I'd like us to make a spice box for people who cook every day with the same nine ground spices and are tired of nine jars. It stands on the counter and has a small spoon that lives inside. The cook should see all nine spices with the box shut. One hand is usually on a pan, so the lid has to stay with the box and stay open by itself, without tipping even an empty box. Each spice sits in its own container, which comes out one-handed for filling or wiping while the others stay put.

Each container should hold at least 40 ml, with up to 600 g of spice in the whole box. I don't want them sliding about: 3 mm of total play across a row at most. Shut, everything has to fit a shelf space 230 mm square and 60 mm high, including whatever sticks out. Empty, keep it under 1.1 kg for the parcel rate. People will pick it up full by the lid, and it mustn't come open. Fastened, the lid may lift 1 mm at most, and the gap at the rim should be 0.5 mm or less to keep dust out. It needn't be airtight. Somebody will also hold the box and lean on the open lid, so it should take 5 N at its far edge without damage. It lives in kitchen steam and gets wiped with a damp cloth, never washed. Whatever touches the spice must be food-safe.

We'd sell about 3,000 a year, and it has to cost us no more than €22 to make, bought parts included. We have an ordinary small woodworking shop: lathe, planer, moulder, saws, CNC router, laser, presses, spray booth, and a bench for wire and light metalwork. Our regular suppliers cover timber, board, plastics, glass, castings, pressed metal and hardware.

# The design

**What the box has to survive**

- Floor load: 600 g of spice plus about 0.26 kg of containers, or 8.4 N.
- Picked up full by the lid: everything below the lid hangs from the hinges and the fastening.
- Open lid pushed back with 5 N at its edge while the box is held. The edge is far from the hinge and any stop is close to it, so this is the hard case.
- Steam and damp wiping: wide solid wood will move.

**Nine cups in a square**

1. *Loose cups, three by three.* Fixed dividers are cheaper, but nothing lifts out. Two tiers would hide half the spices. One layer of nine keeps them all in view.

2. *Square cups, mitred from strip.* A round cup holds 79% of a square one of the same inside width. A cup milled from solid starts as an 84 cm³ block and loses 49 cm³ as chips. The €22 decides for four short strips on a 3 mm floor. Walls 5.5 mm thick leave 47 × 47 × 22 mm inside: 48.6 ml.

3. *Cup size against play.* The cups stand 1.5 mm apart, too close for fingers, so the cook slides the row apart, which opens 6 mm at most, and lifts a cup by one wall, so that it tilts. It is 58 mm wide and 25 mm high, with a 63.2 mm diagonal. With its neighbours pushed aside it has 180 − 2 × 58 = 64 mm, so it comes free when dry. Holding the play to 3 mm means 59 mm cups: a 64.1 mm diagonal in 62 mm of room, which wedges. I choose cups that come out, which leaves 6 mm of play. To meet the 3 mm, each cup must get a folding stainless wire bail, hung inside its walls, that lifts it straight; it can then be 59.2 mm wide, as 180 − 3 × 59.2 = 2.4 mm, of which swelling by 1% takes 1.8 mm. The bails' room under the spoon has to be worked out.

**The frames round them**

4. *Rosewood (sheesham), 10 mm thick.* It is hard, holds small screws and is dark enough to hide spice stains. Three cups and their play need 180 mm inside, so the box is 200 mm square. Walls of 15 mm round the same inside would add about 210 cm³, or 170 g at 0.8 g/cm³, and break the 1.1 kg limit.

5. *Mitred corners.* The grooves for the floor and the pane can then run right through each side in one pass, and the mitres hide their ends. Butt joints would show them or need stopped grooves. The grooves are 5 mm deep, half the wall.

6. *Plywood floor, 4 mm, veneered.* A solid floor 189 mm wide that moves 1% across the grain changes by 1.9 mm, and the grooves leave 1 mm of room. Plywood stays put, so it can be glued all round and tie the walls together. It carries 8.4 N without dividers.

**A lid to see through, with room for the spoon**

7. *Glass pane in a mitred frame.* Acrylic is lighter but scratches under daily wiping. The glass is toughened, since nothing slows a dropped lid and plain glass would break into blades. The 3 mm pane weighs 262 g, which the mass limit allows. It is 187 mm square and held 3.5 mm at each edge, with 1.5 mm of room beyond, bedded in silicone.

8. *The spoon lies on the cups.* The cup rims are level with the base rim, and the pane is 13 mm above them. The spoon's highest point is about 8 mm up, which leaves about 5 mm. At about 105 mm long it can't drop into a 47 mm opening.

**Standing open**

9. *Hinged at the back.* A lift-off lid needs somewhere to go. A sliding one collects spice in its grooves and needs a second hand on the box.

10. *A block behind the base is the stop.* A chain or stay is one more thing to buy and fit, and inside the box it hangs over the spices. Instead, a rosewood block 70 mm long, 18 mm deep and 28 mm high is glued to the back wall. It catches the lid's top rear edge at 92°, 20 mm behind the pin. To let the lid turn that far, lid and base each have a 3.5 mm bevel along the rear edge. The hinge pin is 3.3 mm inside the back face and 3.6 mm above the bevel's lower edge. That edge is therefore 47.5° below the pin, and the two bevels would meet only at 95°. The lid's centre of mass is about 97 mm forward of the pin and 13 mm above it, so it balances near 82° and leans back from there.

11. *Hinge leaves in slanted saw kerfs.* A leaf laid on the rim would reach 3.3 + 8 = 11.3 mm from the back face, past a 10 mm wall. So each leaf goes into a kerf in the wood, with epoxy and two screws from behind. The push in 12 pulls the base's leaf almost straight up and the lid's leaf mostly sideways, toward the back face. Slanting the kerfs 15° into the wood leaves more of it behind each leaf.

12. *The 5 N push.* If the bevels were the stop, 4.9 mm from the pin, the push would pull with 5 × 197 / 4.9 = 201 N and the lid's own lean with 3.7 N × 21 / 4.9 = 16 N. Each hinge would take about 109 N, and I estimate that its rolled brass knuckle, the weakest link, would yield at a push of about 7.5 N. On the block the push presses with 5 × 197 / 20 = 49 N and the lean with 3.7 N × 16 / 20 = 3 N, together 52 N. The lid's weight holds down 3.7 N of that, so the hinges are pulled with 48 N, about 24 N each. The block's glue takes about 52 × 17 / (70 × 28² / 6) = 0.1 MPa. The pair of hinges is rated for 1 kg, or 10 N, which covers the 0.38 kg lid and its lean but not the push. Hinges rated for 48 N, about 5 kg a pair, that fit the kerfs still have to be found.

**Keeping it shut**

13. *A swing hook.* The block hangs behind the hinges. The rest of the full base weighs (0.57 + 0.6) × 9.81 = 11.5 N, and the fastening carries half, 5.7 N. A magnet that strong would lift the front of the empty base, which weighs only 3 N there, before it let go. A hook holds positively and opens with a finger. It has 0.4 mm of play in its catch.

14. *A locating pin.* A 1.5 mm brass pin in the lid's front rail enters a 1.8 mm hole in the base rim, so the frames line up within 0.15 mm at the front.

**Making 3,000 a year**

- Walls and rails: planed strip, mitred on the saw, grooved and drilled on the router, lacquered after gluing up.
- Back wall and back rail: bevel, knuckle notches, kerfs and screw holes in one tilted set-up, so that all are measured from the hinge axis.
- Cup walls: all 36 alike, sawn from plain strip with no router work. Cup floors are sawn from 3 mm strip. Both get food-safe oil.
- Base floor: sawn from veneered plywood.
- Block for the lid's stop: sawn from planed strip, lacquered with the base.
- Spoon: routed from both sides, sanded and oiled.
- Locating pin: cut from brass wire.
- Bought: toughened pane, two 25 × 16 × 0.8 mm brass butt hinges, hook latch, twelve 2 × 8 mm screws. Stock hardware serves the cost aim.

**Putting it together**

1. Glue the four walls round the floor in a band clamp, then the block to the back wall, level with its underside.
2. Run silicone into the rail grooves and glue the rails round the pane.
3. Clean off all stray silicone, which would spoil the lacquer. Sand both frames, mask the glass and the kerfs, lacquer.
4. Screw the catch plate to the base. Drive the pin into the lid and screw on the hook plate.
5. Set both hinges in the lid's kerfs with epoxy and drive their screws.
6. Lower the lid's free leaves into the base's kerfs with epoxy, drive the screws, and let it set shut and latched.
7. Glue up and oil the cups. Put them in, then the spoon.

**Check against the brief**

| Target | Verdict |
|---|---|
| Nine spices, visible when shut | Met; the spoon hides part of some cups |
| 40 ml each | Met: 48.6 ml |
| Each container lifts out alone | **Missed in steam**: dry, the 63.2 mm diagonal clears 64 mm, but a fingertip gets a gap of only 6 mm beside the wall. The neighbours stay in the box but slide up to 3 mm. Cups that swell by 1% have a 63.7 mm diagonal in 62.8 mm of room and wedge, so they too need the bails in 3 |
| 3 mm play across a row | **Missed: 6 mm**, see 3 |
| 600 g of spice | Met as a load: 8.4 N on the floor with the cups, about 0.29 × 8.4 / 4² = 0.15 MPa in the plywood, which bears well over 10 MPa |
| 230 mm square, 60 mm high | Met: 225 × 200 × 52.2 mm with the latch and the block |
| 1.1 kg empty | Met: 0.98 kg |
| Stays open, empty box doesn't tip | Met: the lid leans back from 82° to the block at 92°, where its centre of mass is 118 − 113 = 5 mm in front of the block's rear foot. At rest the block carries 3 N of the lid's 3.7 N and the hinges 0.7 N, within their 10 N |
| Picked up full by the lid | To be tested with the bought latch, 5.7 N; the hinges carry about 6 N, within their rating |
| Lid lift 1 mm | Met: 0.4 mm at the hook |
| Rim gap 0.5 mm | To be tested in steam: drawn with 0.2 mm at the hinges, none at the front, but twisted frames add to that. If they pass 0.5 mm, the latch must be one that draws the lid down |
| 5 N on the open lid | **Missed by the hinges' rating**: a pull of 48 N against their 10 N, see 12; the push at which they yield is to be tested |
| Steam, damp wiping | To be tested |
| Food-safe | To be checked: the oil for cups and spoon is specified as food-safe, but the wood of both and the cups' glue need certificates too |
| €22 | Not costed; strip cups and stock hardware serve it, but the toughened pane, the block and the open points below add to it |

Weak spots, all still open; where no change or test is named, whoever set the brief has to be asked whether they will do:

- About 3 N at the open lid's edge tips a free, empty box.
- With the base held, a 5 N push loads the hinges to five times their rating and may open the knuckles; see 12.
- Nothing slows a dropped lid, so the pane can still break. Toughened glass costs more but breaks into crumbs, not blades.
- The cups are open under the pane, so spices mix if the box is tilted.
- The hook doesn't draw the lid down.
- The solid cup floors are glued all round; at 58 mm wide they move little, but they do move, by 0.6 mm at 1%. The steam test must show whether the cups' mitres stand it; if not, the floors need another material.

Open points, not yet in the model that follows:

- Hinges rated for the pull in 12: no release without them, for safety.
- Cups with bails: these hold up release too, since the brief sets the play.
- Both add to a cost still to be summed. Hinges and bails must together add less than 1.1 − 0.98 = 0.12 kg.

design.py (build123d, millimetres) builds the pieces and their assembly, and ends with product, the parts list, where each made piece names the folder of its shop programs. Its other words: bodies: what moves as one, the first standing still; joins: how the copies of a body hold; joints: a tree, each at 0 in the pose drawn; after: joints that move first; holds_by: the pair that keeps a setting, or hand, or load; loose: taken away before the rest moves; stops: copies that meet at the end of a range; order: each copy with the way it comes from, and how far; show: about six seconds of the product at work; carries: the load of its use; yearly: how many are made in a year; spec: the ratings, loads, sizes and flows of such a product; turn: leaves its place by turning.

FILE: design.py
"""Rosewood spice box: nine lift-out cups, a glazed lid with a swing hook, and a spoon."""
from math import acos, atan, cos, degrees, radians, tan

from build123d import *


# Base and lid: two mitred frames, each glued round a panel that ties its sides together in a groove
# All wooden edges are eased by sanding and drawn sharp
SIZE = 200
WALL = 10
BASE_H = 32
LID_H = 20
LIP = 3  # wood outside the groove
GROOVE_DEPTH = 5
GROOVE_SPAN = SIZE - 2 * (WALL - GROOVE_DEPTH)
FLOOR_T = 4
FLOOR_SIZE = GROOVE_SPAN - 1
FLOOR_GROOVE = FLOOR_T + 0.4
PANE_T = 3
PANE_PLAY = 1.5  # at each edge
PANE_SIZE = GROOVE_SPAN - 2 * PANE_PLAY
PANE_GROOVE = PANE_T + 1  # the pane lies on the inner flank; silicone fills the rest

# Cups: four mitred walls glued on a floor
CUP_SIZE = 58  # with room enough that a cup lifted by one wall can't wedge between its neighbours
CUP_GAP = (SIZE - 2 * WALL - 3 * CUP_SIZE) / 4
CUP_PITCH = CUP_SIZE + CUP_GAP
CUP_WALL = 5.5
CUP_FLOOR_T = 3
CUP_WALL_H = BASE_H - LIP - FLOOR_T - CUP_FLOOR_T  # level with the rim

# Countersunk wood screws 2 x 8
SCREW_D = 2
SCREW_L = 8
SCREW_HEAD = 4
SCREW_HOLE = 2.3
PILOT_D = 1.4

# Lid stop: a block behind the base catches the lid's top rear edge before the bevelled rear edges meet
LID_OPEN = 86.5
LID_STOP = 92
STOP_L = 70  # between the hinges' screws
STOP_OUT = 18
BEVELS_MEET = 95
BEVEL = 3.5
RIM_GAP = 0.2  # at the hinges, so that they never bind; it tapers to nothing at the front
HINGE_IN = (BEVEL + RIM_GAP / 2) / tan(radians(BEVELS_MEET / 2))  # the pin, from the back face

# Brass butt hinges 25 x 16 x 0.8: the knuckle lies in the joint, each leaf is glued and screwed in a saw kerf
HINGE_Y = 57
HINGE_L = 25
KNUCKLE_D = 3
LEAF_W = 8
LEAF_T = 0.8
HINGE_PIN_D = 1.4
HINGE_HOLE_PITCH = 16
HINGE_HOLE_OUT = 5  # from the pin
KERF_SLANT = 15  # into the wall, for more wood behind the leaf
KERF_W = 1
KERF_DEPTH = LEAF_W + 0.6
KERF_FLOOR = (KNUCKLE_D + KERF_W - LEAF_T) / 2  # its inner flank, from the pin
KERF_SAW_D = 25
KERF_RUN = 18  # the saw's travel; its run-out beside the knuckle is filled with the glue
NOTCH_L = HINGE_L + 0.8
NOTCH_W = KNUCKLE_D / 2 + 0.4
NOTCH_R = 1.2
# The heads' height over the pin, square to the leaf: they lie just under the back face
HINGE_SCREW_Z = HINGE_IN / cos(radians(KERF_SLANT)) + (HINGE_HOLE_OUT - SCREW_HEAD / 2) * tan(radians(KERF_SLANT))

# Locating pin
PIN_D = 1.5
PIN_L = 10
PIN_OUT = 4
PIN_CHAMFER = 0.3
PIN_SEAT_D = 1.4  # driven into the lid
PIN_HOLE_D = 1.8
PIN_HOLE_MOUTH = 2.5  # countersunk, to lead the pin in
PIN_HOLE_DEPTH = PIN_OUT + 1

# Swing hook latch
PLATE_L = 26
PLATE_W = 8
PLATE_T = 2.5
PLATE_EDGE_R = 0.8
PLATE_HOLE_PITCH = 18
SADDLE_L = 12  # raised middle of the hook plate
HOOK_UP = 8  # pivot above the joint
CATCH_DOWN = 6  # catch plate's centre below the joint
RIVET_D = 2.5
RIVET_HEAD = 4.4
RIVET_HEAD_H = 1
HOOK_Z = 3  # the hook's underside above the wood
HOOK_T = 2.2
HOOK_EYE_R = 3.6
HOOK_EDGE_R = 1.2
HOOK_BACK = [(2, -3), (-8.5, -7), (-17, -3.5), (-20.5, 9)]  # the arm's edges, about the pivot
HOOK_THROAT = [(-3.5, 0), (-7.5, -3.5), (-11, -2), (-13.5, 3)]
HOOK_NECK = [(-15, 3), (-17, 5), (-18, 9)]
TIP_AT = (-19.5, 11.5)
TIP_R = 3.5
TIP_T = 3.2
PRONG_R = 14
PRONG_W = 1.8
PRONG_FROM, PRONG_SWEEP = 175, -58
PRONG_PLAY = 0.4  # under the keeper's neck
KEEPER_W = 6
KEEPER_H = PLATE_W - 2 * PLATE_EDGE_R
KEEPER_OUT = 7
KEEPER_WINDOW = 3.6
HOOK_SWING = (-43, 244.5)  # back against the keeper, latched

# Spoon: flat on top; its belly and its hollow are round about one axis above it
SPOON_L = 102  # along the centre line
SPOON_EDGE = [(11, -70), (20, -42), (85, 24.5)]  # radius and turn of the arcs from tip to handle
SPOON_END_SLANT = 30
SPOON_END_R = 0.8
SPOON_AXIS = 8
BOWL_X = 15
BOWL_H = 7.5
HANDLE_T = 4.5
NOSE_R, BELLY_R, NECK_R = 22, 45, 150
HOLLOW_DEPTH = 4.8
HOLLOW_A = 17.5  # long half axis of the hollow
SPOON_AT = (24, 35)
SPOON_TURN = 28
SPOON_LIFT = 60
SPOON_STOWED = -76  # turned so far, it lies clear of the lid's frame

LOW = (Align.CENTER, Align.CENTER, Align.MIN)
HINGE_AXIS = Vector(HINGE_IN - SIZE / 2, 0, BASE_H + RIM_GAP / 2)
STOP_H = (HINGE_AXIS + Vector(-HINGE_IN, 0, LID_H + RIM_GAP / 2).rotate(Axis.Y, -LID_STOP)).Z  # up to the lid's top rear edge
HINGE_PIN = Location((0, 0, KNUCKLE_D / 2), (90, 0, 0))  # in a leaf
HINGE_PILOTS = [y + s * HINGE_HOLE_PITCH / 2 for y in (-HINGE_Y, HINGE_Y) for s in (-1, 1)]
LATCH_PILOTS = [-PLATE_HOLE_PITCH / 2, PLATE_HOLE_PITCH / 2]


def mitred_strip(length, thickness, height):
    """Along X, outer face on y = 0, rim on top."""
    with BuildPart() as strip:
        with BuildSketch():
            Trapezoid(length, thickness, 45, align=(Align.CENTER, Align.MIN))
        extrude(amount=height)
    return strip.part


# A hole is (mouth, direction, diameter, depth, countersink).
def front_holes(height, plate_offset, *pin_hole):
    pilots = [((x, 0, height - plate_offset), (0, 1, 0), PILOT_D, SCREW_L - PLATE_T + 0.5, None) for x in LATCH_PILOTS]
    return pilots + [((0, WALL / 2, height), (0, 0, -1), *pin_hole)]


BASE_FRONT_HOLES = front_holes(BASE_H, CATCH_DOWN, PIN_HOLE_D, PIN_HOLE_DEPTH, PIN_HOLE_MOUTH)
LID_FRONT_HOLES = front_holes(LID_H, HOOK_UP, PIN_SEAT_D, PIN_L - PIN_OUT, None)


def leaf_plane(height):
    """In a back side: through the hinges' pin, along the kerfs (-y), facing outward."""
    return Plane(Location((0, HINGE_IN, height + RIM_GAP / 2), (90 + KERF_SLANT, 0, 0)))


def frame_side(height, groove, holes=()):
    with BuildPart() as side:
        add(mitred_strip(SIZE, WALL, height))
        with Locations((0, WALL, LIP)):
            Box(SIZE, 2 * GROOVE_DEPTH, groove, align=LOW, mode=Mode.SUBTRACT)
        for mouth, direction, d, depth, countersink in holes:
            with Locations(Plane(mouth, z_dir=-Vector(direction))):
                if countersink:
                    CounterSinkHole(d / 2, countersink / 2, depth, 90)
                else:
                    Hole(d / 2, depth)
    return side.part


def frame_flank(height, groove, rear):
    """A side whose rear mitre (rear = -1 or 1 along X) carries the end of the rear bevel."""
    with BuildPart() as flank:
        add(frame_side(height, groove))
        with BuildSketch(Plane.XZ):
            with Locations((rear * SIZE / 2, height)):
                RegularPolygon(BEVEL, 4)
        extrude(amount=-WALL, mode=Mode.SUBTRACT)
    return flank.part


def frame_back(height, groove):
    """A side with the rear bevel, kerfs for the leaves and notches for the knuckles."""
    leaf = leaf_plane(height)
    with BuildPart() as back:
        add(frame_side(height, groove))
        chamfer(back.edges().group_by(Axis.Z)[-1].sort_by(Axis.Y)[0], BEVEL)
        with BuildSketch(leaf.offset(-KERF_FLOOR)):
            with Locations((0, KERF_SAW_D / 2 - KERF_DEPTH)), GridLocations(2 * HINGE_Y, 0, 2, 1):
                SlotCenterToCenter(KERF_RUN, KERF_SAW_D)
        extrude(amount=KERF_W, mode=Mode.SUBTRACT)
        with BuildSketch(leaf.offset(-KERF_FLOOR)):
            with GridLocations(2 * HINGE_Y, 0, 2, 1):
                RectangleRounded(NOTCH_L, 2 * NOTCH_W, NOTCH_R)
        extrude(amount=WALL, mode=Mode.SUBTRACT)
        with Locations(leaf.offset(HINGE_SCREW_Z)), Locations(*[(x, -HINGE_HOLE_OUT) for x in HINGE_PILOTS]):
            CounterSinkHole(PILOT_D / 2, SCREW_HEAD / 2, SCREW_L, 90)
    return back.part


def make_base_left():
    return frame_flank(BASE_H, FLOOR_GROOVE, -1)


def make_base_right():
    return frame_flank(BASE_H, FLOOR_GROOVE, 1)


def make_base_front():
    return frame_side(BASE_H, FLOOR_GROOVE, BASE_FRONT_HOLES)


def make_base_back():
    return frame_back(BASE_H, FLOOR_GROOVE)


def make_lid_left():
    return frame_flank(LID_H, PANE_GROOVE, 1)


def make_lid_right():
    return frame_flank(LID_H, PANE_GROOVE, -1)


def make_lid_front():
    return frame_side(LID_H, PANE_GROOVE, LID_FRONT_HOLES)


def make_lid_back():
    return frame_back(LID_H, PANE_GROOVE)


def square_panel(size, thickness):
    with BuildPart() as panel:
        Box(size, size, thickness, align=LOW)
    return panel.part


def make_base_floor():
    return square_panel(FLOOR_SIZE, FLOOR_T)


def make_back_stop():
    """Along X, glued face on y = 0."""
    with BuildPart() as stop:
        Box(STOP_L, STOP_OUT, STOP_H, align=(Align.CENTER, Align.MAX, Align.MIN))
    return stop.part


def make_pane():
    return square_panel(PANE_SIZE, PANE_T)


def make_cup_floor():
    return square_panel(CUP_SIZE, CUP_FLOOR_T)


def make_cup_wall():
    return mitred_strip(CUP_SIZE, CUP_WALL, CUP_WALL_H)


def make_locating_pin():
    with BuildPart() as pin:
        Cylinder(PIN_D / 2, PIN_L, align=LOW)
        chamfer(pin.edges().filter_by(GeomType.CIRCLE), PIN_CHAMFER)
    return pin.part


def spoon_outline():
    with BuildSketch() as plan:
        with BuildLine():
            at, heading = (0, 0), (0, 1)
            for radius, turn in SPOON_EDGE:
                arc = JernArc(at, heading, radius, turn)
                at, heading = arc @ 1, arc % 1
            end = at + heading * SPOON_L
            Polyline(at, end, (end.X, 0))
            mirror(about=Plane.XZ)
        make_face()
        with Locations(Location((SPOON_L, 0), SPOON_END_SLANT)):
            Rectangle(SPOON_L, SPOON_L, align=(Align.MIN, Align.CENTER), mode=Mode.SUBTRACT)
        fillet(plan.vertices().sort_by(Axis.X)[-2:], SPOON_END_R)
    return plan.sketch


def belly_line():
    """The underside's profile, as radius over length."""
    low = (BOWL_X, SPOON_AXIS + BOWL_H)
    turn = degrees(acos(1 - (BOWL_H - HANDLE_T) / (BELLY_R + NECK_R)))
    with BuildLine() as line:
        JernArc(low, (-1, 0), NOSE_R, 50)
        belly = JernArc(low, (1, 0), BELLY_R, -turn)
        neck = JernArc(belly @ 1, belly % 1, NECK_R, turn)
        Line(neck @ 1, (SPOON_L + 5, SPOON_AXIS + HANDLE_T))
    return line.wire()


def make_spoon():
    axis, belly = Axis((0, 0, SPOON_AXIS), (1, 0, 0)), belly_line()
    above = Plane(axis.position, x_dir=(1, 0, 0), z_dir=(0, -1, 0))
    with BuildPart() as spoon:
        with BuildSketch():
            add(spoon_outline())
        extrude(amount=-BOWL_H - 1, dir=(0, 0, 1))
        with BuildSketch(above):
            with BuildLine():
                add(belly)
                Polyline(belly @ 0, ((belly @ 0).X, 0), ((belly @ 1).X, 0), belly @ 1)
            make_face()
        revolve(axis=axis, mode=Mode.INTERSECT)
        with BuildSketch(above):
            with Locations((BOWL_X, 0)):
                Ellipse(HOLLOW_A, SPOON_AXIS + HOLLOW_DEPTH)
            split(bisect_by=Plane.ZX)
        revolve(axis=axis, mode=Mode.SUBTRACT)
    return spoon.part


def hinge_leaf(side, knuckles):
    """Its back on z = 0, the pin along Y."""
    pitch, root = HINGE_L / 3, KNUCKLE_D / 2 + 0.2
    with BuildPart() as leaf:
        with Locations((side * (LEAF_W + root) / 2, 0)):
            Box(LEAF_W - root, HINGE_L, LEAF_T, align=LOW)
        fillet(leaf.edges().filter_by(Axis.Z).group_by(Axis.X)[-1 if side > 0 else 0], LEAF_T / 2)
        for k in knuckles:
            wide = pitch if k else pitch - 0.15
            with Locations((side * root / 2, k * pitch)):
                Box(root, wide, LEAF_T, align=LOW)
            with Locations(Pos(0, k * pitch) * HINGE_PIN):
                Cylinder(KNUCKLE_D / 2, wide)
        with Locations((side * HINGE_HOLE_OUT, 0, LEAF_T)), GridLocations(0, HINGE_HOLE_PITCH, 1, 2):
            CounterSinkHole(SCREW_HOLE / 2, SCREW_HOLE / 2 + LEAF_T, counter_sink_angle=90)
    return leaf.part


def make_hinge_base_leaf():
    with BuildPart() as leaf:
        add(hinge_leaf(-1, (-1, 1)))
        with Locations(HINGE_PIN):
            with Locations((0, 0, -HINGE_L / 2), (0, 0, HINGE_L / 2)):
                Cylinder(HINGE_PIN_D / 2 + 0.12, 0.8, mode=Mode.SUBTRACT)  # round the pin's ends
            Cylinder(HINGE_PIN_D / 2, HINGE_L)
    return leaf.part


def make_hinge_lid_leaf():
    with BuildPart() as leaf:
        add(hinge_leaf(1, (0,)))
        with Locations(HINGE_PIN):
            Cylinder(HINGE_PIN_D / 2 + 0.03, HINGE_L, mode=Mode.SUBTRACT)
    return leaf.part


def latch_plate():
    with BuildPart() as plate:
        with BuildSketch():
            SlotOverall(PLATE_L, PLATE_W)
        extrude(amount=PLATE_T)
        fillet(plate.edges().group_by(Axis.Z)[-1], PLATE_EDGE_R)
        with Locations(*[(x, 0, PLATE_T) for x in LATCH_PILOTS]):
            CounterSinkHole(SCREW_HOLE / 2, SCREW_HEAD / 2, counter_sink_angle=90)
    return plate.part


def make_hook_plate():
    with BuildPart() as plate:
        add(latch_plate())
        with BuildSketch(Plane.XY.offset(PLATE_T)):
            RectangleRounded(SADDLE_L, KEEPER_H - 0.2, 2)
        extrude(amount=HOOK_Z - PLATE_T, taper=45)
        Cylinder(RIVET_D / 2, HOOK_Z + HOOK_T, align=LOW)
        with Locations((0, 0, HOOK_Z + HOOK_T)):
            Cylinder(RIVET_HEAD / 2, RIVET_HEAD_H, align=LOW)
        fillet(plate.edges().group_by(Axis.Z)[-1], PLATE_EDGE_R)
    return plate.part


def make_hook():
    with BuildPart() as hook:
        with BuildSketch():
            with BuildLine():
                for points in (HOOK_BACK, HOOK_THROAT, HOOK_NECK):
                    Spline(points)
                for a, b in ((HOOK_BACK[0], HOOK_THROAT[0]), (HOOK_THROAT[-1], HOOK_NECK[0]), (HOOK_NECK[-1], HOOK_BACK[-1])):
                    Line(a, b)
            make_face()
        extrude(amount=HOOK_T, dir=(0, 0, 1))
        fillet(hook.edges().group_by(Axis.Z)[-1].sort_by(SortBy.LENGTH)[-1], HOOK_EDGE_R)
        Cylinder(HOOK_EYE_R, HOOK_T, align=LOW)
        with Locations(TIP_AT):
            Cylinder(TIP_R, TIP_T, align=LOW)
        fillet(hook.edges().group_by(Axis.Z)[-1], HOOK_EDGE_R)
        with BuildSketch():
            SlotArc(CenterArc((0, 0), PRONG_R, PRONG_FROM, PRONG_SWEEP, mode=Mode.PRIVATE), PRONG_W)  # its round end leads in
        extrude(amount=PRONG_W, dir=(0, 0, 1))
        Hole(RIVET_D / 2 + 0.03)
    return hook.part


def make_catch_plate():
    with BuildPart() as keeper:
        Box(KEEPER_W, KEEPER_H, KEEPER_OUT, align=LOW)
        fillet(keeper.edges().filter_by(Axis.Z).group_by(Axis.Y)[-1], 2.5)
        fillet(keeper.edges().group_by(Axis.Z)[-1], 1)
        with BuildSketch(Plane.XY.offset(PLATE_T)):  # the prong's window
            with Locations((0, HOOK_UP + CATCH_DOWN)):
                neck = PRONG_R - PRONG_W / 2 - PRONG_PLAY
                Circle(neck + KEEPER_WINDOW)
                Circle(neck, mode=Mode.SUBTRACT)
        extrude(amount=HOOK_Z + HOOK_T + 0.3 - PLATE_T, mode=Mode.SUBTRACT)
        add(latch_plate())
    return keeper.part


def make_screw():
    """Countersunk wood screw 2 x 8 with a cross recess."""
    with BuildPart() as screw:
        with BuildSketch(Plane.XZ):
            r, head = SCREW_D / 2, SCREW_HEAD / 2
            Polygon((0, 0), (0, -SCREW_L), (0.1, -SCREW_L), (r, 1.2 * SCREW_D - SCREW_L), (r, r - head), (head, 0), align=None)
        revolve(axis=Axis.Z)
        for turn in (0, 90):
            Box(2.2, 0.5, 1.4, rotation=(0, 0, turn), mode=Mode.SUBTRACT)
    return screw.part


def round_square(size):
    """Places of four mitred sides: left (-y), front (+x), right, back."""
    return [Rot(0, 0, 90 * k) * Pos(0, -size / 2) for k in range(4)]


OPENED = Pos(HINGE_AXIS) * Rot(0, -LID_OPEN, 0) * Pos(-HINGE_AXIS)
LID = OPENED * Pos(0, 0, BASE_H + RIM_GAP + LID_H) * Rot(180, 0, 0)
HOOK_PLATE = OPENED * Pos(SIZE / 2, 0, BASE_H + RIM_GAP + HOOK_UP) * Plane.YZ.location
CATCH_PLATE = Pos(SIZE / 2, 0, BASE_H - CATCH_DOWN) * Plane.YZ.location
BASE_LEAVES = round_square(SIZE)[3] * leaf_plane(BASE_H).location
LID_LEAVES = LID * round_square(SIZE)[3] * leaf_plane(LID_H).location
CUPS = [Pos(i * CUP_PITCH, j * CUP_PITCH, LIP + FLOOR_T) for i in (-1, 0, 1) for j in (-1, 0, 1)]
SPOON_TILT = degrees(atan((BOWL_H - HANDLE_T) / (SPOON_L - BOWL_X)))
SPOON = Pos(*SPOON_AT, BASE_H + BELLY_R) * Rot(0, 0, SPOON_TURN) * Rot(0, SPOON_TILT, 0) * Pos(-BOWL_X, 0, BOWL_H - BELLY_R)

if __name__ == "__main__":
    left, front, right, back = round_square(SIZE)
    screw = make_screw()
    cup_wall, cup_floor = make_cup_wall(), make_cup_floor()
    base_leaf, lid_leaf = make_hinge_base_leaf(), make_hinge_lid_leaf()
    assembly = Compound(children=[
        left * make_base_left(),  # Base left-1
        right * make_base_right(),  # Base right-1
        front * make_base_front(),  # Base front-1
        back * make_base_back(),  # Base back-1
        Pos(0, 0, LIP) * make_base_floor(),  # Base floor-1
        back * make_back_stop(),  # Back stop-1
        LID * right * make_lid_left(),  # Lid left-1
        LID * left * make_lid_right(),  # Lid right-1
        LID * front * make_lid_front(),  # Lid front-1
        LID * back * make_lid_back(),  # Lid back-1
        LID * Pos(0, 0, LIP + PANE_GROOVE - PANE_T) * make_pane(),  # Pane-1
        LID * front * Pos(0, WALL / 2, LID_H + PIN_OUT - PIN_L) * make_locating_pin(),  # Locating pin-1
        *[BASE_LEAVES * Location((x, 0, -KNUCKLE_D / 2), 90) * base_leaf for x in (HINGE_Y, -HINGE_Y)],  # Hinge base leaf
        *[LID_LEAVES * Location((x, 0, -KNUCKLE_D / 2), -90) * lid_leaf for x in (-HINGE_Y, HINGE_Y)],  # Hinge lid leaf
        *[leaves * Pos(x, -HINGE_HOLE_OUT, HINGE_SCREW_Z) * screw for leaves in (BASE_LEAVES, LID_LEAVES) for x in HINGE_PILOTS],  # Hinge screw
        CATCH_PLATE * make_catch_plate(),  # Catch plate-1
        HOOK_PLATE * make_hook_plate(),  # Hook plate-1
        HOOK_PLATE * Pos(0, 0, HOOK_Z) * make_hook(),  # Hook-1
        *[plate * Pos(x, 0, PLATE_T) * screw for plate in (CATCH_PLATE, HOOK_PLATE) for x in LATCH_PILOTS],  # Latch screw
        *[cup * cup_floor for cup in CUPS],  # Cup floor
        *[cup * Pos(0, 0, CUP_FLOOR_T) * side * cup_wall for cup in CUPS for side in round_square(CUP_SIZE)],  # Cup wall
        SPOON * make_spoon(),  # Spoon-1
    ])


def copies(name, first, count):
    return [f"{name}-{first + k}" for k in range(count)]

def put(names, way, travel=20):
    return {"put": names, "from": list(way), "travel": travel}


def on_lid(*way):
    return Vector(way).rotate(Axis.Y, -LID_OPEN)


def frame(sides, panel, ways):
    """Copies, glue joins and steps of four mitred sides that close on their panel in a band clamp."""
    joins = [[sides[k], other, "glue"] for k in range(4) for other in (sides[k - 1], panel)]
    return [*sides, panel], joins, [{"put": [panel]}, *[put([side], way) for side, way in zip(sides, ways)]]


def cup(n):
    """Copies, glue joins and steps of one cup."""
    pieces, joins, steps = frame(copies("Cup wall", 4 * n - 3, 4), f"Cup floor-{n}", OUTWARD)
    return pieces, joins, [{"group": f"cup {n}", "steps": steps}, put([f"@cup {n}"], UP, 40)]


UP, LID_FRONT = (0, 0, 1), on_lid(1, 0, 0)
OUTWARD = ((0, -1, 0), (1, 0, 0), (0, 1, 0), (-1, 0, 0))
BASE_KERF, LID_KERF = Plane(BASE_LEAVES), Plane(LID_LEAVES)
LID_RANGE = (LID_OPEN - LID_STOP, LID_OPEN + degrees(atan(RIM_GAP / SIZE)))  # on the back stop, shut
base_copies, base_joins, base_steps = frame([f"Base {face}-1" for face in ("left", "front", "right", "back")], "Base floor-1", OUTWARD)
lid_copies, lid_joins, lid_steps = frame([f"Lid {face}-1" for face in ("right", "front", "left", "back")], "Pane-1",
                                         [on_lid(x, -y, z) for x, y, z in OUTWARD])
hinge_joins = [[f"Hinge {part.lower()} leaf-{n}", f"{part} back-1", "glue"] for part in ("Base", "Lid") for n in (1, 2)]
cups = {f"cup {n}": cup(n) for n in range(1, len(CUPS) + 1)}
PACKED = {"spoon.slide": 0, "spoon.turn": SPOON_STOWED, **{name: 0 for name in cups}}
WOOD = {"material": "rosewood", "finish": "#8a4219 rosewood"}  # sheesham, honey brown
HINGE = {"bought": "brass butt hinge 25 x 16 x 0.8, 2 screws a leaf, 1 kg a pair", "material": "brass", "finish": "brass"}

# The latch is die-cast, plated and darkened to an antique finish
LATCH = {"bought": "swing hook box latch 26 mm, antique finish, hook riveted friction-tight on its plate", "material": "zinc", "finish": "blackened steel"}

product = {
    "name": "Spice box with nine cups",
    "yearly": 3000,
    "pieces": {
        "Base left": {"folder": "base_left", **WOOD},
        "Base right": {"folder": "base_right", **WOOD},
        "Base front": {"folder": "base_front", **WOOD},
        "Base back": {"folder": "base_back", **WOOD},
        "Base floor": {"folder": "base_floor", **WOOD, "material": "plywood"},  # faced with rosewood veneer
        "Back stop": {"folder": "back_stop", **WOOD},
        "Lid left": {"folder": "lid_left", **WOOD},
        "Lid right": {"folder": "lid_right", **WOOD},
        "Lid front": {"folder": "lid_front", **WOOD},
        "Lid back": {"folder": "lid_back", **WOOD},
        "Cup wall": {"folder": "cup_wall", **WOOD},
        "Cup floor": {"folder": "cup_floor", **WOOD},
        "Spoon": {"folder": "spoon", **WOOD},
        "Locating pin": {"folder": "locating_pin", "material": "brass C260", "finish": "brass"},
        "Pane": {"bought": f"toughened float glass {PANE_SIZE} x {PANE_SIZE} x {PANE_T}, edges dulled", "material": "glass", "finish": "clear", "grams": 262},
        "Hinge base leaf": {**HINGE, "grams": 2.1},
        "Hinge lid leaf": {**HINGE, "grams": 1.6},
        "Hinge screw": {"bought": "WOOD 2x8", "finish": "brass"},
        "Hook plate": {**LATCH, "grams": 3.3},
        "Hook": {**LATCH, "grams": 3.2},
        "Catch plate": {**LATCH, "bought": "catch plate of the swing hook box latch 26 mm, antique finish", "grams": 3.6},
        "Latch screw": {"bought": "WOOD 2x8", "finish": "blackened steel"},
    },
    "bodies": {
        "base": [*base_copies, "Back stop-1"],
        "lid": [*lid_copies, "Locating pin-1", "Hook plate-1", *copies("Hinge lid leaf", 1, 2), *copies("Hinge screw", 5, 4), *copies("Latch screw", 3, 2)],
        "hook": ["Hook-1"],
        "spoon": ["Spoon-1"],
        **{name: c[0] for name, c in cups.items()},
    },
    # The pane's glue is its bed of silicone; the hinges' is epoxy, which fills the kerfs
    "joins": [*base_joins, ["Back stop-1", "Base back-1", "glue"], *lid_joins, *hinge_joins, *[join for c in cups.values() for join in c[1]], ["Locating pin-1", "Lid front-1", "press"]],
    "joints": [
        {"name": "lid", "type": "hinge", "on": "base", "moves": "lid", "at": HINGE_AXIS, "axis": [0, 1, 0], "range": LID_RANGE,
         "after": {**PACKED, "hook": 0}, "holds_by": "posed"},
        # The hook's range is that on the shut box; on the open lid it turns all round
        {"name": "hook", "type": "hinge", "on": "lid", "moves": "hook", "at": HOOK_PLATE.position, "axis": -LID_FRONT, "range": HOOK_SWING,
         "after": {**PACKED, "lid": LID_RANGE[1]}, "holds_by": ["Hook-1", "Hook plate-1"]},
        {"name": "spoon", "type": "turn-slide", "on": "base", "moves": "spoon", "at": [*SPOON_AT, BASE_H], "axis": UP,
         "range": {"slide": [0, SPOON_LIFT], "turn": [SPOON_STOWED, 0]}, "loose": True},
        *[{"name": name, "type": "slide", "on": "base", "moves": name, "at": place.position, "axis": UP, "range": [0, 50], "loose": True,
           "after": {"spoon.slide": SPOON_LIFT}} for name, place in zip(cups, CUPS)],
    ],
    "stops": [
        {"joint": "lid", "at": LID_RANGE[0], "between": ["Lid back-1", "Back stop-1"]},
        {"joint": "lid", "at": LID_RANGE[1], "between": ["Lid front-1", "Base front-1"]},
        *[{"joint": "hook", "at": end, "between": ["Hook-1", "Catch plate-1"]} for end in HOOK_SWING],
    ],
    "order": [
        *base_steps, put(["Back stop-1"], (-1, 0, 0)),
        put(["Catch plate-1"], (1, 0, 0)), put(copies("Latch screw", 1, 2), (1, 0, 0)),
        {"group": "lid", "steps": [*lid_steps, put(["Locating pin-1"], on_lid(0, 0, -1)),
                                   put(["Hook plate-1", "Hook-1"], LID_FRONT), put(copies("Latch screw", 3, 2), LID_FRONT),
                                   *[put([f"Hinge base leaf-{n}", f"Hinge lid leaf-{n}"], LID_KERF.y_dir) for n in (1, 2)],
                                   put(copies("Hinge screw", 5, 4), LID_KERF.z_dir)]},
        put(["@lid"], BASE_KERF.y_dir), put(copies("Hinge screw", 1, 4), BASE_KERF.z_dir),
        *[step for c in cups.values() for step in c[2]],
        put(["Spoon-1"], UP),
    ],
    "show": [
        {"move": {"lid": LID_RANGE[0], "cup 7": 45, "spoon.slide": 25}, "seconds": 0.7},
        {"move": {"cup 7": 0, "spoon.turn": SPOON_STOWED}, "seconds": 0.7},
        {"move": {"spoon.slide": 0}, "seconds": 0.4},
        {"move": {"lid": LID_RANGE[1]}, "seconds": 1.2},
        {"move": {"hook": HOOK_SWING[1]}, "seconds": 1},
        {"move": {"hook": 0}, "seconds": 1},
        {"move": {"lid": LID_RANGE[0]}, "seconds": 1.2},
    ],
    "carries": [{"on": copies("Cup floor", 1, len(CUPS)), "newtons": 6}],
    "spec": {"grams": 980},
}
